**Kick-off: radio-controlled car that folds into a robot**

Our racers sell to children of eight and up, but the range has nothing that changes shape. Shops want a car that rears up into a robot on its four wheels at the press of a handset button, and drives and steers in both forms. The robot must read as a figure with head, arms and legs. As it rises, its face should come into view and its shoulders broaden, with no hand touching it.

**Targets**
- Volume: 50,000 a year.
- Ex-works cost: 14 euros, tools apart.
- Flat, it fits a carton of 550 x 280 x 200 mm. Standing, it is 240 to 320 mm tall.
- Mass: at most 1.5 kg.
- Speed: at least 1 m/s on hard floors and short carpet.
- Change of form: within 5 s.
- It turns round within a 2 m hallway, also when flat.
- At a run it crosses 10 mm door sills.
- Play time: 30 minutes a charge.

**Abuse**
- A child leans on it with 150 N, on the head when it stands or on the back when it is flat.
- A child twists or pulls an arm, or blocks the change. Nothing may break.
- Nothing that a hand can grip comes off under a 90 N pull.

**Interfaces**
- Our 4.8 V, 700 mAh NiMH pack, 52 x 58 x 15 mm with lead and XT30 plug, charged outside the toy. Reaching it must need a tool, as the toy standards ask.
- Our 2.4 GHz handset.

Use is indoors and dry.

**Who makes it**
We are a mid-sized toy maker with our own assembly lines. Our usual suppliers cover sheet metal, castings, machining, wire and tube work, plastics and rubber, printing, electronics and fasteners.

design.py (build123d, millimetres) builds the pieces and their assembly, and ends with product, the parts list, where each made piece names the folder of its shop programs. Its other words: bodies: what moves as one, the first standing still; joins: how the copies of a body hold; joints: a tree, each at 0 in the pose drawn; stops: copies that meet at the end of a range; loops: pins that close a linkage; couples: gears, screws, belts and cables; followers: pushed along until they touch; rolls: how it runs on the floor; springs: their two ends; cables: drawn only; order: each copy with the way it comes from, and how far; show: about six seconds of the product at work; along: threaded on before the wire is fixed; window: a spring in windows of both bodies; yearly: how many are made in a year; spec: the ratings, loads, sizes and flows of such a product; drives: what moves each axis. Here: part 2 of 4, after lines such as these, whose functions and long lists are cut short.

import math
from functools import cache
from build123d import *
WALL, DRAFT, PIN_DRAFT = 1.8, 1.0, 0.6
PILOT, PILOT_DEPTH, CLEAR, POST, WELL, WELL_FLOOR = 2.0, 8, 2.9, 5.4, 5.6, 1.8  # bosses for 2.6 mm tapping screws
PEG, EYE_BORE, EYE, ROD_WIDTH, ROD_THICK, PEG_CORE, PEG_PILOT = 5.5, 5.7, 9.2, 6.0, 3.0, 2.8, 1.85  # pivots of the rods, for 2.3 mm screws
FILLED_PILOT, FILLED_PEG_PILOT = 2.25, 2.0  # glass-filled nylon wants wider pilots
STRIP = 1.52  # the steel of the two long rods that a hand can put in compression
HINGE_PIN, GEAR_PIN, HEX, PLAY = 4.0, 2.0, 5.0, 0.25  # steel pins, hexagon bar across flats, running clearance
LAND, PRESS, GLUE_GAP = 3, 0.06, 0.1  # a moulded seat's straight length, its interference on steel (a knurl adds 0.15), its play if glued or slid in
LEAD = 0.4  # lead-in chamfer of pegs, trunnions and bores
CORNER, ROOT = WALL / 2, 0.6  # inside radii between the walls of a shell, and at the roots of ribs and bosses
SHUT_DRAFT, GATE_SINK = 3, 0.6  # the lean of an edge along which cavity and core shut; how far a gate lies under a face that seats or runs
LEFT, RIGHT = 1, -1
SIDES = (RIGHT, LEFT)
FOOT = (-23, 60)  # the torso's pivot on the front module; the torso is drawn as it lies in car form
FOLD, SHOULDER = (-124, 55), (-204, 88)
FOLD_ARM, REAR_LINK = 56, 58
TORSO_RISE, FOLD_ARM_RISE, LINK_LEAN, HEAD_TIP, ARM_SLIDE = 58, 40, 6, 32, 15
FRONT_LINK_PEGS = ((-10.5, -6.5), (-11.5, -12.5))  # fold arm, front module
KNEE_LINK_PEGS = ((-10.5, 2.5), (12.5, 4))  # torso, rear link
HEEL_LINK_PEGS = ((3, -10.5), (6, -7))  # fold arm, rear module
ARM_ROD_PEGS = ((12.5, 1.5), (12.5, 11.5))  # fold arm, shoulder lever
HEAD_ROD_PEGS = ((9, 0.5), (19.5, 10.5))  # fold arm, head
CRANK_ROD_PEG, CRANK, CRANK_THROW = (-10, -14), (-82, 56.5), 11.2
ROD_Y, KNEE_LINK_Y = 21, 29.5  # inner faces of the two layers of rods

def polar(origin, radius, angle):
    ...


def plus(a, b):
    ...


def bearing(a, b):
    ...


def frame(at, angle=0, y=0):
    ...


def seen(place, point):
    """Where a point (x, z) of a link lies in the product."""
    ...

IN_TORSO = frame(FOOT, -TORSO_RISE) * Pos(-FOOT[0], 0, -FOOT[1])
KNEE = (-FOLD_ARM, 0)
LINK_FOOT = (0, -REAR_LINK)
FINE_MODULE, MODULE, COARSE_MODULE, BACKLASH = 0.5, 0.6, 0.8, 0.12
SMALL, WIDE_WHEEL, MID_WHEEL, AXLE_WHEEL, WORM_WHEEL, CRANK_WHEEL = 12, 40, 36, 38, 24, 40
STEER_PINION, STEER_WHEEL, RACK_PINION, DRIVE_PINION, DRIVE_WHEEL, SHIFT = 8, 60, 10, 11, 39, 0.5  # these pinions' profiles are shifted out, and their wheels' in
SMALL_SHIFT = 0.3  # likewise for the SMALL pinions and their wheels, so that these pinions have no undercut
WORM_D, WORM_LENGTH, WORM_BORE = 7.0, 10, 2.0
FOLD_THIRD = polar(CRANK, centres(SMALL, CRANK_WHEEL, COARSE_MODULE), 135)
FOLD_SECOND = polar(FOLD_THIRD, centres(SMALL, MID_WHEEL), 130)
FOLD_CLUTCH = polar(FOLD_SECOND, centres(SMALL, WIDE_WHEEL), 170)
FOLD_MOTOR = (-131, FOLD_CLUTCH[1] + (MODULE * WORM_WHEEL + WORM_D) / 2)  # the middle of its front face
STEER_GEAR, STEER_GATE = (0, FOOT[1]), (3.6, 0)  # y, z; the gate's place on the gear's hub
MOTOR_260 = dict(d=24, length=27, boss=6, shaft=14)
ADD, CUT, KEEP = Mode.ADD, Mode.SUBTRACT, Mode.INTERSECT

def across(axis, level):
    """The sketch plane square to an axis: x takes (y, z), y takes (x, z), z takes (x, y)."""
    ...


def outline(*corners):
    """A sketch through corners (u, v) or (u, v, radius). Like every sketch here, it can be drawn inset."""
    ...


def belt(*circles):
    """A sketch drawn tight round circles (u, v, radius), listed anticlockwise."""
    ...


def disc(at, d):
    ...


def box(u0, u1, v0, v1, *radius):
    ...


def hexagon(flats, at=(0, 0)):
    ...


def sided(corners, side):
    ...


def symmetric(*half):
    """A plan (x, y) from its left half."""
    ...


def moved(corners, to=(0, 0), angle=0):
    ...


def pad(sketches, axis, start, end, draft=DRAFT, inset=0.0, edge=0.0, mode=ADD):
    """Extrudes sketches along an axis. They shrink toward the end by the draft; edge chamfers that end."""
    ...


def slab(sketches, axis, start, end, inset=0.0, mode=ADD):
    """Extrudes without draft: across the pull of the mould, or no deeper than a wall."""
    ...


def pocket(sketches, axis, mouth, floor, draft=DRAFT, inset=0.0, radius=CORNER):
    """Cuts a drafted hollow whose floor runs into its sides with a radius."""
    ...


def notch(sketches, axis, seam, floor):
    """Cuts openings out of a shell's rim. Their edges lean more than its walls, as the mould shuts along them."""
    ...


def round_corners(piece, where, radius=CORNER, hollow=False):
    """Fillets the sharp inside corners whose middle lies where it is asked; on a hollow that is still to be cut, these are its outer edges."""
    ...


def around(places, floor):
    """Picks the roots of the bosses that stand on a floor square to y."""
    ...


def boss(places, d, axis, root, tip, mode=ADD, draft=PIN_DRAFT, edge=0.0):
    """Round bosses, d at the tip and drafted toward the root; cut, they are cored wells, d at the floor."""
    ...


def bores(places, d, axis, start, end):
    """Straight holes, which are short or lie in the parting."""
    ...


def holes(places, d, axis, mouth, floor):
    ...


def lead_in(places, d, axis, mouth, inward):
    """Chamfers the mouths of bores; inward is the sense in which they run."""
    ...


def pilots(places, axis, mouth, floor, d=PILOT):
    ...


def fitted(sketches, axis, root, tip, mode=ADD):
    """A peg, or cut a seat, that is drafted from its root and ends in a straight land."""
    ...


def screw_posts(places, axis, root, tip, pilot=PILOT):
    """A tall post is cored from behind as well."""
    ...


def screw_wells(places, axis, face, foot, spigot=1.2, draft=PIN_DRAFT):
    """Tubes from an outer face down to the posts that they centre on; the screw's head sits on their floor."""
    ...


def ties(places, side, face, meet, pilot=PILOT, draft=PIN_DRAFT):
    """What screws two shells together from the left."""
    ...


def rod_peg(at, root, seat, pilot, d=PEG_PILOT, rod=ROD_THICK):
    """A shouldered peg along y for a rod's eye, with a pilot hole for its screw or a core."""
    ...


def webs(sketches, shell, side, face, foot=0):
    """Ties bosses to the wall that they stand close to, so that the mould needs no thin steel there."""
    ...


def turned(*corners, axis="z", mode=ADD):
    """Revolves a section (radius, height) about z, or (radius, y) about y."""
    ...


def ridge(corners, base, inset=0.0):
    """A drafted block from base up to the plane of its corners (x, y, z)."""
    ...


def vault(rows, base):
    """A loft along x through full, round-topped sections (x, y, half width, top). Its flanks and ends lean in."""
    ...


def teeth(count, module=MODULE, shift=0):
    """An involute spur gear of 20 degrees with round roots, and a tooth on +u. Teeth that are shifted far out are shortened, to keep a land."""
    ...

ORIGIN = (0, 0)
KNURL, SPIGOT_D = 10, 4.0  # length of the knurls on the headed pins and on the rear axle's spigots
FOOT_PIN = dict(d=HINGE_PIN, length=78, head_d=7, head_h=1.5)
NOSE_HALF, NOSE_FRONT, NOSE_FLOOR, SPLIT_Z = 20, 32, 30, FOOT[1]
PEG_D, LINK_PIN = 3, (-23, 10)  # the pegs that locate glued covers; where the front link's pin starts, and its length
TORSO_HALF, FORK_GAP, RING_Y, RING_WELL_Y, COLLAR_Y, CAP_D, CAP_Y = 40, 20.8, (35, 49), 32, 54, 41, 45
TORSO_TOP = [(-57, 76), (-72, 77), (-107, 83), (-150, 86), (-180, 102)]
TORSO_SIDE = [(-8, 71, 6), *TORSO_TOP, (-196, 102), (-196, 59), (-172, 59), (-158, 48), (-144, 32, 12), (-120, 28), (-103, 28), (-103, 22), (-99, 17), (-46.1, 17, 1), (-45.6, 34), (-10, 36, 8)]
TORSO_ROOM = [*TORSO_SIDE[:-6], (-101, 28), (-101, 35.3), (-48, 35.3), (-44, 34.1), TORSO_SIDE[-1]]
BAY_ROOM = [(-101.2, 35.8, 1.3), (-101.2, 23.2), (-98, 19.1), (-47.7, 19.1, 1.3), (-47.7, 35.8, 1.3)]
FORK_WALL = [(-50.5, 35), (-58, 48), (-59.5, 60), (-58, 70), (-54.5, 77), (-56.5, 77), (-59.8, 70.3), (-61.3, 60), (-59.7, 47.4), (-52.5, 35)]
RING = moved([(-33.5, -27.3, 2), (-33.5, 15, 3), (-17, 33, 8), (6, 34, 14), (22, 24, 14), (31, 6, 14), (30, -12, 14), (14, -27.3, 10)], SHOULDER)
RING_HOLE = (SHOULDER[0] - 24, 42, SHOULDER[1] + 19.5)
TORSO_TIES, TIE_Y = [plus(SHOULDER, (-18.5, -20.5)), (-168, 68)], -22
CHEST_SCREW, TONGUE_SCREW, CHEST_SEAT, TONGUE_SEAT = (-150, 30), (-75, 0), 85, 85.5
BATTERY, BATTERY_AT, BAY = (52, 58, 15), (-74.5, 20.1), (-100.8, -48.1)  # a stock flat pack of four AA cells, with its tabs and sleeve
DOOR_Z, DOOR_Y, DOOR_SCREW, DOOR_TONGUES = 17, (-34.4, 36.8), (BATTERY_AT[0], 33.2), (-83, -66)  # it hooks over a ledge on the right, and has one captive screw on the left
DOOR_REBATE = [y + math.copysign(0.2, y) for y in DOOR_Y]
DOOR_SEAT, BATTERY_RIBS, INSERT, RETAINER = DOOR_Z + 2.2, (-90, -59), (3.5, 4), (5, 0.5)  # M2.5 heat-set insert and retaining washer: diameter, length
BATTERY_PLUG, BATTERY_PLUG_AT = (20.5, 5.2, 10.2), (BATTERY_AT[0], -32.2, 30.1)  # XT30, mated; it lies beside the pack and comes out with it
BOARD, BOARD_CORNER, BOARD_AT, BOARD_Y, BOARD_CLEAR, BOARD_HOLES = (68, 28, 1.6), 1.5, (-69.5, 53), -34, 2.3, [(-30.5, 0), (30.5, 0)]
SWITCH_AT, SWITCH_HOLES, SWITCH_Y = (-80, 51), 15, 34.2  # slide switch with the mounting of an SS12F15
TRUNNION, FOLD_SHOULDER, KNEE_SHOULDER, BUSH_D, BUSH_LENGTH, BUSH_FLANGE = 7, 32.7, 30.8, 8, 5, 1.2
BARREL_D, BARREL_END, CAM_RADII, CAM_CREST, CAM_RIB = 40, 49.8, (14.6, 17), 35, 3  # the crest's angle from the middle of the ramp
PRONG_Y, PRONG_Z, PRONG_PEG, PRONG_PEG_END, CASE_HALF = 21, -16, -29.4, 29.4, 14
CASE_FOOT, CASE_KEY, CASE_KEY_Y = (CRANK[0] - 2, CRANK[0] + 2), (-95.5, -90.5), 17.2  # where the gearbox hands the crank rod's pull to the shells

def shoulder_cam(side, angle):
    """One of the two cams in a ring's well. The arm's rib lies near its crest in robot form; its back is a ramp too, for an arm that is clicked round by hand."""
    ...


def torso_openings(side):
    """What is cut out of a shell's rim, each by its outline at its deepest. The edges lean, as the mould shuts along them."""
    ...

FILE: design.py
@cache
def make_torso_shell(side):
    y = lambda level: side * level
    body, ring, wall_y = outline(*TORSO_SIDE), outline(*RING), TORSO_HALF - 1
    with BuildPart(mode=Mode.PRIVATE) as room:
        pad(outline(*TORSO_ROOM), "y", 0, y(TORSO_HALF - 2), inset=WALL)
        if side == LEFT:
            pad(outline(*FORK_WALL), "y", wall_y, 0, 0.5, inset=-0.3, mode=CUT)
        round_corners(room, lambda at: abs(at.Y) > 1, hollow=True)
    with BuildPart(mode=Mode.PRIVATE) as ring_room:
        pad(ring, "y", 0, y(RING_Y[1] - 2), inset=WALL)
        boss([SHOULDER], BARREL_D + 4.6, "y", y(RING_Y[1] - 1), y(RING_WELL_Y - 2), CUT)
        round_corners(ring_room, lambda at: abs(at.Y) > RING_Y[1] - 3, hollow=True)
    with BuildPart() as shell:
        pad(body, "y", 0, y(TORSO_HALF), edge=1.2)
        pad(ring, "y", 0, y(RING_Y[1]), edge=1.2)
        pad(disc(FOLD, CAP_D + 6), "y", y(wall_y), y(CAP_Y - 1.5), 8)
        pad(disc(SHOULDER, BARREL_D + 5.6), "y", y(RING_Y[1] - 1), y(COLLAR_Y), edge=0.6)
        pad(outline(*moved([(-35, -25), (-33, -25), (-33, 2), (-35, 1)], SHOULDER)), "y", 0, y(8), edge=0.6)  # the band between the prongs
        panels = [[(-96, 77), (-76, 73), (-72, 62), (-90, 60), (-97, 66)], [(-70, 72), (-52, 71), (-50, 58), (-66, 58)], [(-47, 70), (-27, 68), (-25, 65), (-46, 65)], [(-96, 42), (-56, 42), (-54, 37), (-54, 22), (-96, 22)]]
        pad([outline(*p) for p in panels] + [box(-46, -16, z, z + 2.4) for z in (40, 45)], "y", y(wall_y), y(TORSO_HALF + 0.9), 25)
        pad(disc(FOOT, 13), "y", y(wall_y), y(TORSO_HALF + 1), 25)
        ribs = [outline(*moved([(x - 1, 29), (x + 1, 29), (x + 0.7, 34.6), (x - 0.7, 34.6)], SHOULDER)) for x in range(-14, 8, 3)]  # on the ring; they run out of a rim
        pad(ribs, "y", y(RING_Y[0]), y(RING_Y[1] - 2))
        slab(outline(*moved([(-17, 29), (10, 29), (8.2, 34.7), (-15.2, 34.7)], SHOULDER)), "y", y(RING_Y[0]), y(RING_Y[0] + 1.5))
        add([room.part, ring_room.part], mode=CUT)
        pocket(outline(*BAY_ROOM), "y", 0, y(TORSO_HALF - 2), 0.5)
        pad(outline(*moved([(-33.2, -23.2), (-31, -23.2), (-31, 4), (-33.2, 4)], SHOULDER)), "y", 0, y(6.2), mode=CUT)
        pad(outline(*moved([(-29.5, 17.5), (-19.5, 17.5), (-19.5, 28)], SHOULDER)), "y", y(RING_Y[1] - 1), y(RING_Y[0] + 2))
        if side == LEFT:  # the wall behind the fork reaches across into the right shell
            with BuildPart(mode=Mode.PRIVATE) as reach:
                pad(outline(*FORK_WALL), "y", wall_y, 0.4 - FORK_GAP, 0.5, inset=-0.3)
                pad(box(-70, -40, 38.6, 73.6), "y", 0, -FORK_GAP, 0.5, mode=KEEP)
            add(reach.part)
        pad(box(CASE_KEY[0] - 2.9, CASE_KEY[0] + 0.3, 74, 80.4), "y", y(wall_y), y(CASE_HALF + 0.5), 0.5)  # behind the gearbox's key
        pad(box(CHEST_SCREW[0] - 2.5, CHEST_SCREW[0] + 2.5, 76, CHEST_SEAT), "y", y(wall_y), y(CHEST_SCREW[1] - 3))
        add(torso_openings(side), mode=CUT)
        # Shoulder: the barrel's well, the bearing and the cams
        boss([SHOULDER], BARREL_D + 4.6, "y", y(RING_Y[1] - 1), y(RING_WELL_Y - 2))
        tie_x, tie_z = TORSO_TIES[0]
        half = 3.8 if side == LEFT else 2
        webs(box(tie_x - half, tie_x + half, 50, tie_z), ring, side, RING_Y[1], 0 if side == LEFT else RING_WELL_Y + 0.5)
        pad(outline(*moved([(0, -half), (7, -half), (7, half), (0, half)], TORSO_TIES[0], bearing(TORSO_TIES[0], SHOULDER))), "y", y(RING_Y[1] - 1), y(RING_WELL_Y + 0.5))
        pocket(disc(SHOULDER, BARREL_D + 1.5), "y", y(COLLAR_Y), y(RING_WELL_Y), PIN_DRAFT)
        boss([SHOULDER], 12, "y", y(RING_WELL_Y - 1), y(RING_WELL_Y + (2.5 if side == RIGHT else 1.5)))  # the right one locates the stack on the shaft
        holes([SHOULDER], BUSH_D + 0.2, "y", y(28), y(36))
        lead_in([SHOULDER], BUSH_D + 0.3, "y", y(RING_WELL_Y - 2), side)
        add([shoulder_cam(side, angle) for angle in (0, 180)])
        boss([plus(SHOULDER, (PRONG_PEG, PRONG_Z))], 5.2, "y", y(RING_Y[1] - 1), y(PRONG_Y + 4))
        fitted(disc(plus(SHOULDER, (PRONG_PEG, PRONG_Z)), PEG_D + GLUE_GAP), "y", y(PRONG_Y + 4), y(PRONG_PEG_END), CUT)
        pilots([plus(SHOULDER, (PRONG_PEG, PRONG_Z))], "y", y(PRONG_PEG_END), y(RING_Y[1] - 3), 2.6)
        boss([(RING_HOLE[0], y(RING_HOLE[1]))], WELL, "z", RING_HOLE[2] + 14, RING_HOLE[2], CUT)
        # Fold bearing under the side cap, knee link's peg, foot pin's socket
        boss([FOLD], 11, "y", y(wall_y), y(FOLD_SHOULDER + PLAY))
        rod_peg(plus(FOLD, KNEE_LINK_PEGS[0]), y(wall_y), y(KNEE_LINK_Y + ROD_THICK + PLAY), 8.5)
        fitted(disc(FOLD, CAP_D), "y", y(CAP_Y), y(TORSO_HALF), CUT)
        holes([FOLD], TRUNNION, "y", y(28), y(TORSO_HALF + 0.2))
        lead_in([FOLD], TRUNNION + 0.2, "y", y(FOLD_SHOULDER + PLAY), side)
        boss([FOOT], 8, "y", y(wall_y), y(NOSE_HALF + 0.4))
        # Inside of the battery box
        pad(box(*BAY, 10, BATTERY_AT[1] + 3.5), "y", 0, y(BATTERY[1] / 2 + 0.5), 0.5, inset=-0.3, mode=CUT)
        pad(box(BAY[0] - 1.1, BAY[1] + 0.7, 10, DOOR_SEAT + 1.2), "y", 0, DOOR_REBATE[side == LEFT], PIN_DRAFT, mode=CUT)
        pad([box(x - 1, x + 1, DOOR_SEAT, 36) for x in BATTERY_RIBS], "y", y(wall_y), y(BATTERY[1] / 2 + 0.4), 0.5)
        # Seats of the gearbox and the chest cover
        pad(box(*CASE_FOOT, 34, 39), "y", 0, y(CASE_HALF + 0.2), 0.5, inset=-0.2, mode=CUT)
        boss([FOLD_THIRD], 6.5, "y", y(wall_y), y(CASE_HALF + 0.1))
        boss([FOLD_THIRD], 4, "y", y(CASE_HALF), y(wall_y - 1), CUT)
        pilots([(CHEST_SCREW[0], y(CHEST_SCREW[1]))], "z", CHEST_SEAT + 0.5, CHEST_SEAT - PILOT_DEPTH)
        ties(TORSO_TIES[:1], side, RING_Y[1], TIE_Y - 9)
        ties(TORSO_TIES[1:], side, TORSO_HALF, TIE_Y)
        round_corners(shell, around([FOLD, plus(FOLD, KNEE_LINK_PEGS[0]), FOOT, TORSO_TIES[1]], y(TORSO_HALF - 2)), ROOT)
        if side == RIGHT:
            bores([FOOT], HINGE_PIN - PRESS, "y", -TORSO_HALF - 1, -NOSE_HALF - 0.4)  # open outward, so that the pin can be driven out
            holes([FOOT], HINGE_PIN + 0.05, "y", -NOSE_HALF - 0.4, TORSO_HALF + 1 - FOOT_PIN["head_h"] - FOOT_PIN["length"] + KNURL)  # only the knurl is pressed
            boss([plus(BOARD_AT, at) for at in BOARD_HOLES], POST, "y", y(wall_y), BOARD_Y)
            pilots([plus(BOARD_AT, at) for at in BOARD_HOLES], "y", BOARD_Y, y(TORSO_HALF - 0.8), 1.6)
            link_pin = seen(IN_TORSO.inverse(), plus(FOOT, FRONT_LINK_PEGS[1]))
            pad(box(-34, link_pin[0] + 4.6, 43.6, 45.6), "y", y(wall_y), LINK_PIN[0] - 0.3, PIN_DRAFT)  # keeps the front link on its pin
            pad(box(link_pin[0] - 3, link_pin[0] + 3, link_pin[1] + 2.6, link_pin[1] + 6.6), "y", y(wall_y), LINK_PIN[0] - 0.3, PIN_DRAFT)
            pad(box(link_pin[0] - 2.8, link_pin[0] + 2.8, link_pin[1] + EYE / 2 + 0.3, link_pin[1] + 6.4), "y", LINK_PIN[0] - 0.5, -FORK_GAP)  # holds its eye in line while the pin goes in
            boss([link_pin], 7.4, "y", y(wall_y), LINK_PIN[0] - 0.3)
            holes([link_pin], HINGE_PIN + 0.2, "y", -42, -ROD_Y)
            plug_x, plug_y, plug_z = BATTERY_PLUG_AT  # the plug's slot, and the way for its leads
            shelf = plug_z - BATTERY_PLUG[2] / 2 - 0.2
            pad([box(plug_x + x - 0.8, plug_x + x + 0.8, shelf - 1, 36) for x in (-6, 6)], "y", y(wall_y), plug_y - BATTERY_PLUG[1] / 2 - 0.2, 0.5)
            pad(box(plug_x - 7.5, plug_x + 7.5, shelf - 1.5, shelf), "y", y(wall_y), y(BATTERY[1] / 2 + 0.4), 0.5)
            pad([box(x - 2, x + 2, plug_z - 3.6, plug_z + 3.6) for x in BATTERY_RIBS], "y", -29, -36.5, 0.5, mode=CUT)
            pad(box(-98, -92.5, 35, 38), "y", 0, -36.5, 0.5, mode=CUT)
            pad(box(TONGUE_SCREW[0] - 3, TONGUE_SCREW[0] + 3, 76.5, TONGUE_SEAT), "y", 0, -3)
            pad(box(TONGUE_SCREW[0] - 3, TONGUE_SCREW[0] + 3, 76.5, TONGUE_SEAT), "y", 0, 3)
            pilots([TONGUE_SCREW], "z", TONGUE_SEAT, TONGUE_SEAT - PILOT_DEPTH)
        else:
            holes([FOOT], HINGE_PIN + GLUE_GAP, "y", TORSO_HALF + 1, NOSE_HALF + 0.4)
            bores([FOOT], FOOT_PIN["head_d"] + 0.4, "y", TORSO_HALF + 1, TORSO_HALF + 1 - FOOT_PIN["head_h"])
            pad(box(DOOR_SCREW[0] - 3.9, DOOR_SCREW[0] + 3.9, DOOR_SEAT, DOOR_SEAT + PILOT_DEPTH + 0.5), "y", wall_y, BATTERY[1] / 2 + 0.4, 0.5)
            bores([DOOR_SCREW], INSERT[0], "z", DOOR_SEAT - 0.5, DOOR_SEAT + INSERT[1] + 0.1)
            pilots([DOOR_SCREW], "z", DOOR_SEAT + INSERT[1], DOOR_SEAT + PILOT_DEPTH - 1, CLEAR)
            lugs = [plus(SWITCH_AT, (way * SWITCH_HOLES / 2, 0)) for way in (-1, 1)]
            boss(lugs, 4.4, "y", wall_y, SWITCH_Y)
            pilots(lugs, "y", SWITCH_Y, TORSO_HALF - 0.8, 1.6)
            slab(box(SWITCH_AT[0] - 3.4, SWITCH_AT[0] + 3.4, SWITCH_AT[1] - 1.9, SWITCH_AT[1] + 1.9), "y", 37, 42, mode=CUT)
    return shell.part


@cache
def make_side_cap():
    r = CAP_D / 2 - GLUE_GAP
    with BuildPart() as cap:
        turned((0, 5), (13.5, 5), (14, 4.5), (15, 4.5), (15.5, 5), (17.5, 5), (18.3, 4.2), (r - 0.1, 3.6), (r, 0), (r - 2, 0), (r - 2.1, 2.4), (17, 3.1), (0, 3.1))
        pad(box(GATE_SINK - r, CAP_D, -CAP_D, CAP_D), "z", 0, 6, mode=KEEP)  # a flat keeps the gate's scar off the seat
    return cap.part


@cache
def make_battery_door():
    edge = DOOR_Y[0]
    with BuildPart() as door:
        slab(box(BAY[0] - 0.4, BAY[1], *DOOR_Y, 1), "z", DOOR_Z + 0.2, DOOR_SEAT)
        slab([box(BATTERY_AT[0] + x - 0.6, BATTERY_AT[0] + x + 0.6, -27, 27) for x in (-15, 0, 15)], "z", DOOR_Z + 2, BATTERY_AT[1])
        for x in DOOR_TONGUES:
            slab(outline(*[(edge + y, DOOR_SEAT + z) for y, z in ((3.8, -0.2), (0, -0.2), (0, 0.35), (-2.8, 0.35), (-2.8, 1.3), (-2, 1.9), (2.8, 1.9))]), "x", x - 4, x + 4)
        bores([DOOR_SCREW], CLEAR, "z", DOOR_Z, DOOR_SEAT)
        bores([DOOR_SCREW], RETAINER[0] + 0.2, "z", DOOR_SEAT - RETAINER[1] - 0.1, DOOR_SEAT)
    return door.part


CHEST_BASE = 70
CHEST_ROWS = [  # x, half width at the base, shoulder (y, z), top edge (y, z), height in the middle
    (-194, 41.5, (39, 112), (33, 121), 128), (-172, 41.5, (38.5, 110), (33, 124), 128.5), (-160, 41.5, (38.5, 108), (33, 121.5), 125),
    (-155, 41.5, (38.5, 105), (27, 114.5), 118), (-134, 41.5, (38, 101), (25, 109), 112), (-107, 41, (37, 89), (22, 98), 100.5), (-96, 34, (31.5, 85), (19, 92), 94)]
SPINE_TOP = [(-184, 130.5), (-160, 127.5), (-155, 123), (-95, 105), (-74, 93), (-68, 84)]
FANG_ROWS = [(-137, 21, 4.5, 110), (-122, 23.5, 7.5, 108), (-102, 26, 8, 99), (-86, 27.5, 6.5, 89.5), (-77, 28.3, 4.2, 83), (-73, 28.5, 2, 79)]  # x, y, half width, top
CHEEK_STEPS = [[(-140, 25, 111), (-135, 39.6, 104), (-119, 39.6, 101), (-123, 25, 108)], [(-127, 22, 104.8), (-125, 39.2, 97), (-106.5, 39.2, 93.5), (-111, 22, 101.5)]]
STRIP_X, STRIP_HALF, STRIP_PEGS = (-154.5, -95.5), 12, [(-145, 0), (-103, 0)]
BROW = [(24, 0, 70), (14, 34, 2)]  # the head's front edge from the shoulder axis; the collar follows it


def chest_sections(rows, inset):
    return [across("x", x) * outline((base, CHEST_BASE - 2 * inset), shoulder, edge, (0, crown), (-edge[0], edge[1]), (-shoulder[0], shoulder[1]), (-base, CHEST_BASE - 2 * inset))(inset) for x, base, shoulder, edge, crown in rows]


def chest_body(inset):
    with BuildPart() as body:
        loft(chest_sections(CHEST_ROWS, inset), ruled=True)
        pad(box(-200, CHEST_ROWS[-1][0], -50, 50), "z", 60, 135, inset=inset, mode=KEEP)
        with BuildPart(mode=Mode.PRIVATE) as spine:
            pad(box(-190, -67.5, -17.2, 17.2, 3), "z", CHEST_BASE - inset, 135, inset=inset)
            slab(outline((-195, 60), (-195, 131), *SPINE_TOP[1:], (-66, 60)), "y", -20, 20, inset=inset, mode=KEEP)
        add(spine.part)
        for side in SIDES:
            rows = FANG_ROWS if not inset else [(x - 1.5 * (k == 3), *rest) for k, (x, *rest) in enumerate(FANG_ROWS[1:5])]
            add(vault([(x, side * y, half - inset, top - 1.2 * inset) for x, y, half, top in rows], CHEST_BASE - 1 - inset))
            for corners in CHEEK_STEPS:
                add(ridge([(x, side * y, z) for x, y, z in corners], CHEST_BASE - 0.5 - inset, inset))
    return body.part


def spine_level(x):
    (x0, z0), (x1, z1) = SPINE_TOP[2:4]
    return z0 + (z1 - z0) * (x - x0) / (x1 - x0)


@cache
def make_chest_cover():
    screws = [(CHEST_SCREW[0], side * CHEST_SCREW[1]) for side in SIDES]
    with BuildPart(mode=Mode.PRIVATE) as room:
        add(chest_body(WALL))
        boss(screws, WELL + 2.8, "z", 120, CHEST_SEAT, CUT)
        boss([TONGUE_SCREW], WELL + 2.8, "z", 100, TONGUE_SEAT, CUT)
    front, side_edge = [(SHOULDER[0] + x + 1.3, *rest) for x, *rest in BROW]
    collar = symmetric(front, side_edge[:2], (-197, 36), (-215, 36))
    with BuildPart(mode=Mode.PRIVATE) as rim:
        loft(chest_sections(CHEST_ROWS[:2], -2.2), ruled=True)
        pad(symmetric((front[0] + 4.4, *front[1:]), (side_edge[0] + 5, 32), (-200, 32)), "z", 116, 135, 3, mode=KEEP)
    with BuildPart() as chest:
        add(chest_body(0))
        add(rim.part)
        for side in SIDES:  # four slashes beside each screw
            add([ridge([(u, side * v, 116.2 - 0.28 * (u + 155) - 0.125 * (v - 17)) for u, v in ((x, 18.2), (x + 1.3, 18.2), (x - 1.7, 24), (x - 3, 24))], 108) for x in (-150.5, -147, -143.5, -140)])
        add(room.part, mode=CUT)
        slab(outline((-50, 50), (-50, TORSO_TOP[0][1]), *[(x, z + 0.1) for x, z in TORSO_TOP], (-200, 102.1), (-200, 50)), "y", -45, 45, mode=CUT)
        boss(screws, WELL + 2.6, "z", 90, CHEST_SEAT)
        pad(collar, "z", 140, 98, 0.5, inset=-0.4, mode=CUT)
        holes([(-166, side * 12.5) for side in SIDES], 1.4, "z", 129, 127.6)
        for side in SIDES:
            slab(outline(*RING), "y", side * (RING_Y[0] - 1.5), side * 50, inset=-0.5, mode=CUT)
            pad([box(x, x + 1.6, side * 18.5, side * 31.5) for x in (-171.5, -168.7, -165.9, -163.1)], "z", 129, 117, PIN_DRAFT, mode=CUT)
        boss(screws, WELL, "z", 120, CHEST_SEAT + WELL_FLOOR, CUT)
        boss([TONGUE_SCREW], WELL, "z", 100, TONGUE_SEAT + WELL_FLOOR, CUT)
        bores(screws + [TONGUE_SCREW], CLEAR, "z", 80, 90)
        bores(STRIP_PEGS, PEG_D + GLUE_GAP, "z", 100, 130)
    return chest.part


@cache
def make_chest_strip():
    def sheet(rise):
        return outline(*[(x, spine_level(x) + rise) for x in (-160, -90)], (-90, 90), (-160, 90))

    with BuildPart() as strip:
        pad(box(*STRIP_X, -STRIP_HALF, STRIP_HALF, 2), "z", 100, 130, PIN_DRAFT)
        slab(sheet(1.8), "y", -15, 15, mode=KEEP)
        with BuildPart(mode=Mode.PRIVATE) as ridge:
            pad(box(STRIP_X[0] + 1, STRIP_X[1] - 1, -6.5, 6.5, 1), "z", 100, 130, PIN_DRAFT)
            slab(sheet(2.7), "y", -15, 15, mode=KEEP)
        add(ridge.part)
        slab(sheet(0), "y", -15, 15, mode=CUT)
        for at in STRIP_PEGS:
            fitted(disc(at, PEG_D), "z", spine_level(at[0]) + 1, spine_level(at[0]) - 2.9)
    return strip.part


@cache
def make_prong(side):
    """Its origin is on the shoulder axis. The pockets on its inner side core it out."""
    y, root, tip, radius = side * PRONG_Y, -33.7, -53.5, 7.5
    with BuildPart() as prong:
        for z, r, end in ((PRONG_Z, radius, tip), (PRONG_Z - 8.5, 3.4, -43)):
            add(Pos(0, y, z) * revolve(outline((root, 0), (root, r), (end + 0.6, r, r / 2), (end, 0))(), Axis.X, mode=Mode.PRIVATE))
        slab(disc((y, PRONG_Z), 2 * radius + 1.2), "x", root, -39)
        for end in (y - 1, y + 1):  # the fin at its root
            pad(outline((root, PRONG_Z + 6), (root, PRONG_Z + 14), (root - 2, PRONG_Z + 14), (-44, PRONG_Z + 6)), "y", y, end)
        for end in (y - 9, y + 9):
            pad(box(root, root + 5, -35, 0), "y", end, y, inset=-0.16, mode=CUT)
        for x in range(4):
            pad(box(-38.4 - 4.3 * x, -35.2 - 4.3 * x, PRONG_Z - 4.2, PRONG_Z + 4.2, 0.8), "y", y - side * 8.4, y + side * (4.2 - 1.6 * (x == 3)), 2, mode=CUT)
        pad(box(-41, -35.2, PRONG_Z - 9.8, PRONG_Z - 5.8, 0.8), "y", y - side * 8.4, y + side * 1.2, 2, mode=CUT)
        for end in (y - 4, y + 4):  # the key through the torso's back wall and its peg
            pad(box(root - 0.5, PRONG_PEG + 2.2, PRONG_Z - 1.9, PRONG_Z + 1.9), "y", y, end, PIN_DRAFT)
        fitted(disc((PRONG_PEG, PRONG_Z), PEG_D), "y", y + side * 3, side * PRONG_PEG_END)
    return prong.part


# ================================================================ fold gearbox, greased
CASE_WALL, CASE_LUGS = 1.6, [(-86, 85), (-66.5, 41.8), (-152, 78.8)]
CLUTCH_SPRING = dict(wire=0.6, outer=7, coils=4, free=15.2, fitted=9.2)  # 7.4 N: the clutch rides up at 1 N m on the crank and slips at 1.1; lifting needs 0.65
CLUTCH_TEETH, TOOTH_GAP = dict(inner=3.2, outer=5.6, ramp=10), 0.8  # radii of the face teeth, and the angle over which a flank crosses the gap between the faces
END_SWITCH, END_SWITCH_HOLE, END_SWITCH_R, CAM_BASE, CAM_LOBE = (8.2, 2.7, 6.2), 1.6, 8.5, 6.8, 8.1  # ultra-miniature switch: length, thickness, height
CRANK_ANGLE = bearing(seen(frame(FOLD, TORSO_RISE + FOLD_ARM_RISE), CRANK_ROD_PEG), CRANK)
# On dead centre a push on the head comes to the crank three times over; crankshaft and rod bear 470 N, from a child that leans on it with 150
CRANK_WEB_Y, CRANK_JOURNALS, CRANK_HEX, CRANK_GEAR_Y, CRANK_EYE, CRANK_SHANK = 17.2, (12.4, 7), 9.5, (-3.75, 11.2), 11.6, 7
END_SWITCH_ANGLES = (CRANK_ANGLE + 90, CRANK_ANGLE + 270)
THRUST_BOSSES = {LEFT: [(FOLD_THIRD, 11.45), (FOLD_SECOND, 2.95), (FOLD_CLUTCH, 8.2)], RIGHT: [(polar(FOLD_THIRD, 3.3, bearing(FOLD_SECOND, FOLD_THIRD) - 60), 3.85), (FOLD_THIRD, 8.7), (FOLD_SECOND, 8.55), (FOLD_CLUTCH, 9.25)]}
CASE_ROOMS = [(CRANK, 34.8), (FOLD_THIRD, 24), (FOLD_SECOND, 26.4), (FOLD_CLUTCH, 17)]


@cache
def make_gear_case(side):
    y = lambda level: side * level
    (face, axis_z), inside = FOLD_MOTOR, CASE_HALF - CASE_WALL
    radius, tail = MOTOR_260["d"] / 2, face - MOTOR_260["length"]
    rooms = [disc(at, d) for at, d in CASE_ROOMS] + [box(face + 1.8, FOLD_CLUTCH[0] + 10, axis_z - 9, axis_z + 4.6, 1.2), box(tail - 2.6, face + 0.25, axis_z - radius - 0.25, axis_z + radius + 0.25, 1.2)]
    with BuildPart() as case:
        pad(rooms, "y", 0, y(CASE_HALF), inset=-CASE_WALL)
        pad([belt((*at, 4.4), (*to, 4.5)) for at, to in zip(CASE_LUGS, (polar(FOLD_THIRD, 12, 52), polar(CRANK, 17, -43), (-152, 82)))], "y", 0, y(CASE_HALF if side == LEFT else 9))
        pad(box(*CASE_FOOT, 35.6, 38.5), "y", 0, y(CASE_HALF), 0.5)
        slab(outline((CASE_KEY[0], 77), (CASE_KEY[1], 76.2), (CASE_KEY[1], 79.8), (CASE_KEY[0], 80.6)), "y", y(CASE_HALF), y(CASE_KEY_Y))
        pocket(rooms, "y", 0, y(inside), radius=CASE_WALL / 2)
        pad([box(*ends, axis_z - radius - 1, axis_z + radius + 1) for ends in ((face - 4.8, face - 3.2), (tail + 2.6, tail + 4.2), (tail - 3, tail - 0.1))], "y", y(inside + 0.5), 0, 0.5)
        bores([(0, axis_z)], MOTOR_260["d"], "x", face - 2, tail)
        bores([(0, axis_z)], MOTOR_260["boss"] + 0.1, "x", face + 2, face - 1)
        bores([(0, axis_z)], 10.4, "x", tail, tail - 2.4)
        slab(box(tail - 2.4, tail + 0.1, axis_z - radius + 0.5, axis_z), "y", 0, y(3.1), mode=CUT)
        bores([(0, axis_z - 9)], 3.4, "x", tail - 2, tail - 6)
        for at, end in THRUST_BOSSES[side]:
            boss([at], 4.4, "y", y(inside + 0.5), y(end))
        boss([FOLD_THIRD, FOLD_SECOND, FOLD_CLUTCH], 4.2, "y", y(CASE_HALF - 1), y(CASE_HALF + 2))
        holes([FOLD_THIRD, FOLD_SECOND, FOLD_CLUTCH], GEAR_PIN + 0.05, "y", 0, y(CASE_HALF + 0.6))
        if side == LEFT:
            boss([CRANK], 16.4, "y", inside + 0.5, CRANK_GEAR_Y[1] + PLAY)
            bores([CRANK], CRANK_JOURNALS[0] + PLAY, "y", 0, CASE_HALF)
            boss(CASE_LUGS, WELL, "y", CASE_HALF + 1, WELL_FLOOR, CUT)
            bores(CASE_LUGS, CLEAR, "y", 0, 3)
            pegs = [seen(frame(CRANK, angle), (END_SWITCH_R + 4.4, way * 2)) for angle in END_SWITCH_ANGLES for way in (-1, 1)]
            slab([disc(at, END_SWITCH_HOLE - GLUE_GAP) for at in pegs], "y", CASE_HALF - 0.5, CASE_HALF + END_SWITCH[1])
        else:
            boss([CRANK], 11, "y", y(inside + 0.5), CRANK_GEAR_Y[0] - PLAY)
            holes([CRANK], CRANK_JOURNALS[1] + 0.2, "y", 0, y(CASE_HALF))
            pilots(CASE_LUGS, "y", 0, -10)
    return case.part


def spur(count, start, end, module=MODULE, shift=0, hub=5.6, corner=()):
    """Teeth along y; a wheel is cored to a web on both faces. corner holds the radius round a deep web."""
    slab(teeth(count, module, shift), "y", start, end)
    if count >= 30:
        rim, depth = module * (count / 2 + shift - 1.25) - 1.6, (abs(end - start) - 2) / 2
        for face, way in ((min(start, end), 1), (max(start, end), -1)):
            turned((hub, face), (hub + 0.1, face + way * depth, *corner), (rim - 0.1, face + way * depth, *corner), (rim, face), axis="y", mode=CUT)


def gear_bore(start, end):
    """A running bore for a gear pin, cored from both ends."""
    for mouth in (start, end):
        holes([ORIGIN], GEAR_PIN + 0.15, "y", mouth, (start + end) / 2)


@cache
def make_compound_gear(wheel, wheel_width, length, module=MODULE, shift=-SMALL_SHIFT):
    """module is the pinion's, and shift the wheel's."""
    with BuildPart() as gear:
        spur(wheel, 0, wheel_width, shift=shift)
        spur(SMALL, wheel_width, length, module, SMALL_SHIFT)
        gear_bore(0, length)
    return gear.part


@cache
def make_steering_gear():
    with BuildPart() as gear:
        spur(STEER_WHEEL, 0, 4, FINE_MODULE, -SHIFT)
        spur(RACK_PINION, 4, 11, FINE_MODULE, SHIFT)
        gear_bore(0, 11)
        pad(disc(STEER_GATE, 3), "y", 0, GATE_SINK, 20, mode=CUT)  # keeps the gate's scar off the housing
    return gear.part


@cache
def make_pinion(count, module=MODULE):
    with BuildPart() as pinion:
        spur(count, 0, 5, module, SHIFT)
        fitted(disc(ORIGIN, GEAR_PIN - PRESS), "y", 5, 0, CUT)
    return pinion.part


def worm_gap(radius):
    return math.pi * MODULE / 2 + 0.06 + (2 * radius - WORM_D) * math.tan(math.radians(20))


@cache
def make_worm():
    lead, half = math.pi * MODULE, lambda radius: worm_gap(radius) / 2
    pitch, root, tip = WORM_D / 2, WORM_D / 2 - 1.25 * MODULE, WORM_D / 2 + MODULE
    path = Edge.make_helix(lead, lead, pitch)
    section = Face(Wire.make_polygon([(root, 0, -half(root)), (tip + 0.1, 0, -half(tip + 0.1)), (tip + 0.1, 0, half(tip + 0.1)), (root, 0, half(root))]))
    groove = Solid.sweep(section, Wire([path]), is_frenet=True)
    with BuildPart() as worm:
        turned((WORM_BORE / 2, 0), (tip, 0), (tip, WORM_LENGTH), (WORM_BORE / 2, WORM_LENGTH))
        for k in range(-1, math.ceil(WORM_LENGTH / lead) + 1):
            add(Pos(0, 0, k * lead) * groove, mode=CUT)
    return worm.part


def face_teeth(face, way, phase, inner, outer, ramp):
    """Six radial teeth on a face square to y. Their flanks lie on their mates' from end to end, and lift off them under an overload."""
    def section(radius):
        half = [(face + way * high, radius * math.tan(math.radians(14.88 + ramp * (0.5 - max(high, 0) / TOOTH_GAP)))) for high in (-0.2, 0, TOOTH_GAP - 0.05)]
        return across("x", radius) * outline(*half, *[(y, -z) for y, z in reversed(half)])().outer_wire()

    with BuildPart(mode=Mode.PRIVATE) as tooth:
        add(Solid.make_loft([section(0.9 * inner), section(outer + 0.1)], ruled=True))
        slab(disc(ORIGIN, 2 * outer), "y", face - 1, face + 1, mode=KEEP)
        bores([ORIGIN], 2 * inner, "y", face - 1, face + 1)
    add([frame(ORIGIN, phase + 60 * k) * tooth.part for k in range(6)])


@cache
def make_clutch_pinion():
    with BuildPart() as pinion:
        spur(SMALL, -9, -3.7, shift=SMALL_SHIFT)
        slab(disc(ORIGIN, 11.6), "y", -3.7, -2.5)
        face_teeth(-2.5, 1, 0, **CLUTCH_TEETH)
        gear_bore(-9, -2.5)
    return pinion.part


@cache
def make_worm_wheel():
    with BuildPart() as wheel:
        spur(WORM_WHEEL, -1.7, 2.2)
        face_teeth(-2.5 + TOOTH_GAP, -1, 30, **CLUTCH_TEETH)
        boss([ORIGIN], 4.9, "y", 2, 7)
        gear_bore(-1.7, 7)
    return wheel.part


CRANK_GATE = (0, 10.4)


@cache
def make_crank_gear():
    back, face = CRANK_GEAR_Y
    with BuildPart() as gear:
        spur(CRANK_WHEEL, 3.4, face, COARSE_MODULE, -SMALL_SHIFT, hub=7.4, corner=[1])
        boss([ORIGIN], 14, "y", 3.4, back)
        boss([CRANK_GATE], 2.4, "y", 7.3, face, draft=SHUT_DRAFT)  # takes the gate, clear of the journal and the case's boss
        pad(hexagon(CRANK_HEX + GLUE_GAP), "y", face, back, PIN_DRAFT, mode=CUT)
    return gear.part


@cache
def make_crank():
    """A crankshaft in one piece, with a journal in each half of the case; its gear rides on the hexagon between them."""
    inner, seat, end, (back, face) = CASE_HALF + 0.2, ROD_Y - PLAY, -CASE_HALF - PLAY, CRANK_GEAR_Y
    with BuildPart() as crank:
        pad(belt((0, 0, CAM_BASE), (0, CAM_LOBE - 3.5, 3.5)), "y", CRANK_WEB_Y, inner, PIN_DRAFT)
        boss([ORIGIN], CRANK_JOURNALS[0], "y", inner, face + 0.1, edge=0.3)
        pad(hexagon(CRANK_HEX), "y", face + 0.1, back + 0.1, PIN_DRAFT, edge=LEAD)
        boss([ORIGIN], CRANK_JOURNALS[1], "y", back + 0.1, end, edge=LEAD)
        pad(belt((0, 0, CAM_BASE), (CRANK_THROW, 0, CRANK_EYE / 2)), "y", CRANK_WEB_Y, seat - 0.2, PIN_DRAFT)
        rod_peg((CRANK_THROW, 0), seat - 1, seat, 7.5, FILLED_PEG_PILOT)
        holes([ORIGIN], 4.4, "y", seat, -2)
        pilots([ORIGIN], "y", end, -2, FILLED_PILOT)
    return crank.part


@cache
def make_rod(length, eye=EYE, width=ROD_WIDTH):
    with BuildPart() as rod:
        slab(box(0, length, -width / 2, width / 2), "y", 0, ROD_THICK)
        slab([disc((x, 0), eye) for x in (0, length)], "y", 0, ROD_THICK)
        bores([ORIGIN, (length, 0)], EYE_BORE, "y", 0, ROD_THICK)
    return rod.part


def rod_blank(length):
    eye, shank = EYE / 2, ROD_WIDTH / 2
    half = [(-eye, eye, eye - 0.1), (3, eye, 4), (8, shank, 4), (length - 8, shank, 4), (length - 3, eye, 4), (length + eye, eye, eye - 0.1)]
    return [*[(x, -z, r) for x, z, r in half], *reversed(half)]


@cache
def make_steel_rod(length, far_bore):
    with BuildPart() as rod:
        slab(outline(*rod_blank(length)), "y", 0, STRIP)
        bores([ORIGIN], EYE_BORE, "y", 0, STRIP)
        bores([(length, 0)], far_bore, "y", 0, STRIP)
    return rod.part


# ================================================================ fold arm and rear link
FOLD_ARM_HALF, FOLD_ARM_TIES, FOLD_TIE_Y = 26.9, [(-24, 3), (-42, 4)], -14
LINK_HALF, LINK_TIE, LINK_TIE_Y, KNEE_SCREW_Y, TONGUE_HALF = 37, (-7, -31), -22, 35.4, 20.3


@cache
def make_fold_arm(side):
    y = lambda level: side * level
    side_view, wall_y = belt((0, 0, 17.5), (*KNEE, 15.5)), FOLD_ARM_HALF - 2.4
    pegs = {LEFT: (CRANK_ROD_PEG, HEAD_ROD_PEGS[0]), RIGHT: (FRONT_LINK_PEGS[0], ARM_ROD_PEGS[0])}[side]
    with BuildPart() as arm:
        pad(side_view, "y", 0, y(FOLD_ARM_HALF))
        pad([outline(*moved([(-2.6, -1), (2.6, -1), (1.4, 1.2), (-1.4, 1.2)], (x, 17.5 + 2 * x / FOLD_ARM))) for x in (-20, -30, -40)], "y", 0, y(FOLD_ARM_HALF - 1.5))  # ribs across its back
        pad(side_view, "y", 0, y(wall_y), inset=WALL, mode=CUT)
        notch([outline((-11, 25), (25, 25), (25, -25), (-21, -25), (-21, -8), (-11, -8)), outline((-80, 4), (-60, 4), (-46, -8), (-46, -25), (-80, -25))], "y", 0, y(wall_y))
        if side == LEFT:
            pad(belt((0, 0, 4), (*CRANK_ROD_PEG, 4.6)), "y", wall_y, FOLD_ARM_HALF + 1.6)  # carries the crank rod's pull to the trunnion
        for at, rod in (*[(at, ROD_THICK if side == LEFT else STRIP) for at in pegs], (plus(KNEE, HEEL_LINK_PEGS[0]), ROD_THICK)):
            rod_peg(at, y(wall_y + 0.5), y(ROD_Y + rod + PLAY), 6.5, FILLED_PEG_PILOT, rod)
        for at, shoulder, end in ((ORIGIN, FOLD_SHOULDER, TORSO_HALF - 0.2), (KNEE, KNEE_SHOULDER, KNEE_SCREW_Y)):
            boss([at], 9, "y", y(wall_y + 0.5), y(shoulder))
            boss([at], TRUNNION - 0.2, "y", y(shoulder), y(end), edge=LEAD)
            pilots([at], "y", y(end), y(wall_y), FILLED_PILOT)
        ties(FOLD_ARM_TIES, side, FOLD_ARM_HALF, FOLD_TIE_Y, FILLED_PILOT, DRAFT)
    return arm.part

@cache
def make_rear_link(side):
    y = lambda level: side * level
    side_view, wall_y = belt((0.5, 1, 17.5), (0.5, -55, 17.8)), LINK_HALF - 2
    with BuildPart() as link:
        pad(side_view, "y", 0, y(LINK_HALF), edge=1.2)
        pad([box(-15, 4, -18, -15.6), box(11, 13.2, -48, -8)], "y", y(LINK_HALF - 1), y(LINK_HALF + 0.7), 20)
        pad(side_view, "y", 0, y(wall_y), inset=WALL, mode=CUT)
        notch(box(-25, 25, -14, 25), "y", 0, y(KNEE_LINK_Y + ROD_THICK + 1))
        notch(outline((-25, -34), (0, -34), (8, -57.5), (25, -57.5), (25, -80), (-25, -80)), "y", 0, y(33))
        boss([ORIGIN], 13, "y", y(wall_y + 0.5), y(KNEE_SHOULDER + PLAY))
        seat = KNEE_LINK_Y + ROD_THICK + PLAY  # this peg reaches to the fold arm's face, which keeps the knee link on it
        rod_peg(KNEE_LINK_PEGS[1], y(wall_y + 0.5), y(seat), 8, PEG_CORE, seat - FOLD_ARM_HALF - 3 * PLAY)
        holes([ORIGIN], TRUNNION, "y", y(28), y(KNEE_SCREW_Y))
        lead_in([ORIGIN], TRUNNION + 0.1, "y", y(KNEE_SHOULDER + PLAY), side)
        bores([ORIGIN], 9, "y", y(KNEE_SCREW_Y - 0.2), y(LINK_HALF))
        boss([LINK_FOOT], 8, "y", y(wall_y + 0.5), y(ROD_Y + ROD_THICK + 0.5))
        holes([LINK_FOOT], HINGE_PIN + 0.05, "y", y(ROD_Y + ROD_THICK + 0.5), y(wall_y + 0.2))  # the heel pin is shut in between the halves
        lead_in([LINK_FOOT], HINGE_PIN + 0.3, "y", y(ROD_Y + ROD_THICK + 0.5), side)
        ties([LINK_TIE], side, LINK_HALF, LINK_TIE_Y, draft=DRAFT)
    return link.part


# ================================================================ head; its origin is on the shoulder axis, level in car form
DRUM_R, DRUM_HALF, DOME_SCREW, DOME_SEAT = 30.3, 34, (-16, 0), 36
DOME_CENTRE, DOME_R, DOME_DROP = (7, -10), 57.5, 12.5
DOME_RIM, DOME_BORE = [(-50, 19), (-22, 22), (0, 31), (60, 31)], 2 * DRUM_R + 0.5
LENS_PLAN, LENS_FLANGE = [(-23, 6.5, 1), (11, 6.5, 1), (11, 14, 2), (-23, 15.5, 1)], [(-10, 5), (12.5, 5), (12.5, 17), (-10, 17)]
VISOR = [(0, 42.4, 90), (25.5, 37, 1), (14, 34.2, 20), (-14, 34.2, 20), (-25.5, 37, 1)]
HEAD_LAMPS, HEAD_LAMP_Z, LAMP_D = [(0, side * 10.5) for side in SIDES], 26.8, 3  # one shines up into each lens
SPACER, SPACER_BORE = dict(d=7.94, wall=1), 8.2  # 5/16 inch tube on the shoulder shaft: the head turns on the neck spacer, and the arms slide on the shaft spacers
LEVER_Y = -RING_WELL_Y + 2 + PLAY + BUSH_FLANGE
NECK_Y = {RIGHT: -19, LEFT: -LEVER_Y}  # the neck spacer reaches from the shoulder lever to the left bush
NECK_LENGTH = NECK_Y[LEFT] - NECK_Y[RIGHT]


@cache
def make_head_base():
    with BuildPart() as base:
        for side in SIDES:
            pad(disc(ORIGIN, 2 * DRUM_R), "y", 0, side * DRUM_HALF, PIN_DRAFT)
            pocket(disc(ORIGIN, 2 * DRUM_R - 4), "y", side * DRUM_HALF, side * 0.9, PIN_DRAFT)
            pad(outline(polar(ORIGIN, 9, -50), polar(ORIGIN, 40, -8), (40, -40), (-40, -40), (-40, 7), polar(ORIGIN, 9, 230)), "y", side * (DRUM_HALF + 1), 0, PIN_DRAFT, inset=-0.4, mode=CUT)
            pad(outline((20, -8), (40, -8), (40, 16), (20, 8.5)), "y", side * (DRUM_HALF + 1), side * 18, mode=CUT)
        for side in SIDES:
            boss([ORIGIN], 11.6, "y", 0, NECK_Y[side] - side * PLAY)
            pad(box(DOME_SCREW[0] - 2.8, DOME_SCREW[0] + 2.8, 24.5, DOME_SEAT), "y", 0, side * 2.8)
        for side in SIDES:
            holes([ORIGIN], SPACER_BORE, "y", NECK_Y[side], 0)
            lead_in([ORIGIN], SPACER_BORE + 0.3, "y", NECK_Y[side] - side * PLAY, -side)
        pad(outline(*moved([(23, -2.4), (29.2, -2.4), (29.2, 2.4), (23, 2.4)], angle=bearing(ORIGIN, HEAD_ROD_PEGS[1]))), "y", 0, 17.5, PIN_DRAFT)  # ties the rod's peg to the drum
        rod_peg(HEAD_ROD_PEGS[1], 0, ROD_Y - PLAY, pilot=8)
        holes([HEAD_ROD_PEGS[1]], 3.8, "y", -1, 14.5)
        pilots([DOME_SCREW], "z", DOME_SEAT, DOME_SEAT - PILOT_DEPTH)
        bores(HEAD_LAMPS, LAMP_D + GLUE_GAP, "z", HEAD_LAMP_Z, DRUM_R + 1)
        bores([(0, 15)], 3, "y", -2, 2)  # way for the left lamp's leads
    return base.part


def dome_crown(inset):
    """A barrel about y: round along the head, and about as round across it."""
    reach = 36
    with BuildPart() as crown:
        edge, top = DOME_R - DOME_DROP - inset * 1.2, DOME_R - inset
        section = Face(Wire([Edge.make_three_point_arc((0, -reach, -edge), (0, 0, -top), (0, reach, -edge)), *Wire.make_polygon([(0, reach, -edge), (0, reach, 0), (0, -reach, 0), (0, -reach, -edge)], close=False).edges()]))
        revolve(section, Axis.Y)
    return frame(DOME_CENTRE) * crown.part


DOME_PLAN = symmetric((BROW[0][0] + 1, *BROW[0][1:]), BROW[1], (-9, 34, 10), (-32, 27, 14), (-38, 0, 50))


def dome_body(inset):
    with BuildPart() as body:
        pad(DOME_PLAN, "z", 14, 52, 2, inset=inset - 0.6)
        add(dome_crown(inset), mode=KEEP)
    return body.part


def visor_window():
    with BuildPart() as window:
        pad(outline(*VISOR), "x", 90, 13.5, PIN_DRAFT, inset=-0.8)
    return window.part


@cache
def make_head_dome():
    with BuildPart(mode=Mode.PRIVATE) as room:
        add(dome_body(WALL))
        boss([DOME_SCREW], WELL + 2.6, "z", 50, DOME_SEAT, CUT)
    with BuildPart(mode=Mode.PRIVATE) as crest:  # the raised field round the lenses
        pad(symmetric((21.5, 0, 66), (14.8, 23.5, 2), (-9, 24.5, 10), (-27, 19.5, 10), (-31.5, 0, 40)), "z", 28, 52, 3, inset=-0.6)
        add(dome_crown(-0.6), mode=KEEP)
    with BuildPart() as dome:
        add(dome_body(0))
        add(crest.part)
        pad([sided([(-7, 28), (12, 28), (12, 33.6), (-7, 33.6)], side) for side in SIDES], "z", 34.6, 39.6, 6)
        add(room.part, mode=CUT)
        slab(outline((-50, 0), *DOME_RIM, (60, 0)), "y", -40, 40, mode=CUT)
        bores([ORIGIN], DOME_BORE, "y", -40, 40)
        pad([sided(LENS_PLAN, side) for side in SIDES], "z", 30, 52, PIN_DRAFT, inset=-0.08, mode=CUT)
        boss([DOME_SCREW], WELL, "z", 50, DOME_SEAT + WELL_FLOOR, CUT)
        bores([DOME_SCREW], CLEAR, "z", 30, 40)
        add(visor_window(), mode=CUT)
        pad(box(16, 30, -2.5, 2.5), "z", 30, 32.2, 10, mode=CUT)  # the notch in the chin
    return dome.part


@cache
def make_head_lens(side):
    with BuildPart(mode=Mode.PRIVATE) as flange:  # glued under the dome
        slab(sided(LENS_FLANGE, side), "z", 30, 52)
        add(dome_crown(WALL + 0.03), mode=KEEP)
    with BuildPart() as lens:
        pad(sided(LENS_PLAN, side), "z", 30, 52, PIN_DRAFT, inset=0.05)
        add(dome_crown(-1.6), mode=KEEP)
        add(flange.part)
        add(dome_crown(WALL + 1.1), mode=CUT)
    return lens.part


@cache
def make_visor():
    with BuildPart(mode=Mode.PRIVATE) as flange:
        slab(box(-11, 11, 32.6, 36), "x", 14, 30)
        pad(DOME_PLAN, "z", 14, 52, 2, inset=WALL - 0.55, mode=KEEP)
    with BuildPart() as visor:
        pad(outline(*VISOR), "x", 13.6, 30, PIN_DRAFT, inset=0.05)
        pad(DOME_PLAN, "z", 14, 52, 2, inset=-1.1, mode=KEEP)
        add(flange.part)
        pad(DOME_PLAN, "z", 14, 52, 2, inset=WALL + 0.55, mode=CUT)
    return visor.part


# ================================================================ arms; their origin is on the shoulder axis, y as in robot form
ARM_Y, ARM_SPLIT, ARM_SCREWS, ARM_TIE, MUZZLE_Z = (70.5, 95), 83, [(45, -38), (96, -38)], (20, -19), -36
ARMOUR_TURN = 37  # the armour and the upper arm lie at this angle
ARM_SIDE = [*moved([(18, -28), (18, -21), (20.4, -19), (20.4, 13.6), (12.5, 20.6), (-12.5, 20.6), (-20.4, 13.6), (-20.4, -12), (-14, -22), (-14, -36)], angle=ARMOUR_TURN),
            (27, -54.5), (62, -54.5), (103, -52), (108, -47), (108, -26), (103, -21.5), (34, -21.5)]
ARM_BANDS = [moved([(19, -18), (21.6, -17), (21.6, -11.5), (19, -10.5)], angle=ARMOUR_TURN), moved([(17, -27.5), (19.4, -26.8), (19.4, -23.4), (17, -22.6)], angle=ARMOUR_TURN),
             [(94, -23), (95, -20.3), (101, -20.3), (102, -23)]]  # two blocks on the upper arm, and the cuff
FIST_SIDE, FIST_Y = [(100, -46), (111, -46), (113, -49), (130, -48), (135, -42), (135, -30), (128, -23), (114, -23), (111, -27), (100, -27)], (73.5, 93.5)
COVER_SIDE, COVER_Y = [(3, -40), (14, -18), (110, -19.5), (131.5, -21, 2), (131.5, -50, 2), (110, -53), (25, -58.5)], (95.3, 106.5)
COVER_SCOOPS = [([(70, -24.5), (89, -24.5), (89, -46), (84, -46)], [(68, 108.3), (92, 102.3)]), ([(12, -36), (18, -24.5), (26, -24.5), (20, -38)], [(8, 101), (30, 104.5)])]  # outline, floor
SHAFT_HALF, ARM_HUB, GUIDE_Y, ARMOUR_PIVOT_V = 80, (57.3, 70.9), (56, 77), 6  # the hub ends in the spring's sunk seat
# All on the shoulder shaft slides on, and is stacked between its two screws. From dog to dog the stack is solid; a spring under each screw presses a spacer and its driver on the dog
SLIDE_HEX = HEX + 0.05
DOG_BACK, DOG_THICK, DRIVER_THICK, DRIVER_TIP = BUSH_FLANGE + BUSH_LENGTH - LEVER_Y, 2.4, 2.6, 70
DRIVER_BACK, DRIVER_HUB, SPACER_LENGTH = DOG_BACK + DOG_THICK + TOOTH_GAP, 42, 29
DRIVER_PIN, DRIVER_PINS, DETENT_TEETH = 6, [(0, -9.4), (0, 9.4)], dict(inner=6, outer=10.2, ramp=4)
DETENT_SEAT = DRIVER_HUB + SPACER_LENGTH
DETENT_SPRING = dict(wire=1, outer=8, coils=4, free=13, fitted=SHAFT_HALF - DETENT_SEAT)  # lies inside the arm spring and is wound the other way; it lets a forced arm click round
ARM_SPRING = dict(wire=0.6, outer=10, coils=8, free=33.2, fitted=SHAFT_HALF - ARM_HUB[1])  # 4.8 N as drawn and 1.8 N in car form; cams and pins are greased
IN_ARMOUR = frame(ORIGIN, ARMOUR_TURN)
ARMOUR_PEGS, ARMOUR_SCREW, ARMOUR_MEET = [(103.5, 17), (105, -3.2)], (100.4, 7), -7  # y, height


def arm_half(side, face, fist):
    """The shell from the split to one face, with the fist and its muzzle."""
    y, out = lambda level: side * level, math.copysign(1, face - ARM_SPLIT)
    with BuildPart() as half:
        pad(outline(*ARM_SIDE), "y", y(ARM_SPLIT), y(face), edge=1.1)
        pad(outline(*FIST_SIDE), "y", y(ARM_SPLIT), y(fist), edge=1.1)
        pad([outline(*corners) for corners in ARM_BANDS], "y", y(ARM_SPLIT), y(face - out * 1.5))
        pocket(outline(*ARM_SIDE), "y", y(ARM_SPLIT), y(face - out * WALL), inset=WALL)
        pocket(outline(*FIST_SIDE), "y", y(ARM_SPLIT), y(fist - out * WALL), inset=WALL)
        with BuildPart(mode=Mode.PRIVATE) as muzzle:
            pad(disc((y(ARM_SPLIT), MUZZLE_Z), 9.4), "x", 134, 137.5, 8)
            pad(box(130, 137.3, -45, -25), "y", y(ARM_SPLIT), y(face), mode=KEEP)
        add(muzzle.part)
        bores([(y(ARM_SPLIT), MUZZLE_Z)], 5, "x", 132, 140)
        add(IN_ARMOUR * Solid.extrude(across("x", -25) * disc((y(ARM_SPLIT), ARMOUR_PIVOT_V), 4.2)(), Vector(50, 0, 0)), mode=CUT)
    return half.part


@cache
def make_inner_arm(side):
    if side == RIGHT:
        return make_inner_arm(LEFT).mirror(Plane.XZ)
    y, inner = lambda level: side * level, ARM_Y[0]
    with BuildPart() as arm:
        add(arm_half(side, inner, FIST_Y[0]))
        boss([ORIGIN], BARREL_D - 0.4, "y", y(inner + 1.4), y(BARREL_END), draft=DRAFT)
        pad([box(116, 130, z - 2.6, z + 2.6, 1) for z in (-29.5, -36, -42.5)], "y", y(FIST_Y[0] + 0.5), y(FIST_Y[0] - 1), 20)
        pad(outline((58, -27), (88, -27), (88, -48), (62, -50)), "y", y(inner + 0.5), y(inner - 0.8), 20)
        pocket(disc(ORIGIN, BARREL_D - 3.4), "y", y(BARREL_END), y(inner))
        # Hub on the shaft, the guides of the driver's pins and the two ribs that ride on the cams
        boss([ORIGIN], 13, "y", y(inner + 0.5), y(ARM_HUB[0]), draft=DRAFT)
        boss(DRIVER_PINS, DRIVER_PIN + 3.3, "y", y(inner + 0.5), y(GUIDE_Y[0]))
        boss(DRIVER_PINS, DRIVER_PIN + 2.4, "y", y(inner + 0.5), y(GUIDE_Y[1]))
        holes([ORIGIN], SPACER_BORE, "y", y(GUIDE_Y[0] - 0.1), y(ARM_HUB[1]))
        holes([ORIGIN], ARM_SPRING["outer"] + 0.6, "y", y(GUIDE_Y[1]), y(ARM_HUB[1]))
        pilots(DRIVER_PINS, "y", y(GUIDE_Y[0]), y(GUIDE_Y[1]), DRIVER_PIN + 0.3)
        tip, r = BARREL_END + CAM_RIB / 2, CAM_RIB / 2
        with BuildPart(mode=Mode.PRIVATE) as rib:
            slab(belt((y(tip), 0, r), (y(inner + 2), 0, r + 0.25)), "x", 10, 20)
            pad(box(CAM_RADII[0] - 0.8, 18.8, -3, 3), "y", y(inner + 0.5), y(BARREL_END), PIN_DRAFT, mode=KEEP)
        add([frame(ORIGIN, angle) * rib.part for angle in (0, 180)])
        screw_wells(ARM_SCREWS, "y", y(inner), y(ARM_Y[1] - WALL), spigot=0, draft=DRAFT)
        screw_wells([ARM_TIE], "y", y(inner), y(ARM_SPLIT + 1), draft=DRAFT)
        round_corners(arm, around([*ARM_SCREWS, ARM_TIE], y(inner + WALL)), ROOT)
    return arm.part


@cache
def make_outer_arm(side):
    if side == RIGHT:
        return make_outer_arm(LEFT).mirror(Plane.XZ)
    y = lambda level: side * level
    with BuildPart() as arm:
        add(arm_half(side, ARM_Y[1], FIST_Y[1]))
        bores([ORIGIN], 11, "y", y(90), y(96))  # under the armour, for the shaft screw
        bores(ARM_SCREWS, CLEAR, "y", y(90), y(96))
        screw_posts([ARM_TIE], "y", y(ARM_Y[1] - 1), y(ARM_SPLIT + 1))
    return arm.part


HOOD_PLAN, HOOD_EDGE = [(40, 100), (39.7, COVER_Y[0]), (55, 82), (92, 82), (108.4, COVER_Y[0]), (108.1, 100)], 83  # the forearm cover's ridge, and how far it reaches in


def cover_body(side, inset):
    y, (rim, face) = lambda level: side * level, COVER_Y
    with BuildPart() as body:
        pad(outline(*[c[:2] for c in COVER_SIDE]), "y", y(rim - inset), y(face - inset), 2, inset=inset, edge=4.5 - 0.6 * inset)
        pad(box(91, 110, -49.5, -21.5), "y", y(face - 5), y(face + 2.5 - inset), 12, inset=inset)
        slab(sided([(-4, 85), (-1, 97), (18, 107.5), (60, 107.5), (88, 111), (110, 111), (110.5, 105), (134, 98.6), (134, 85)], side), "z", -70, 0, inset=inset, mode=KEEP)
        for plan, slope in COVER_SCOOPS:
            with BuildPart(mode=Mode.PRIVATE) as scoop:
                pad(outline(*plan), "y", y(face + 1), y(face - 7), 8, inset=-inset)
                slab(sided([*slope, (slope[1][0], 112), (slope[0][0], 112)], side), "z", -70, 0, inset=-inset, mode=KEEP)
            add(scoop.part, mode=CUT)
    return body.part
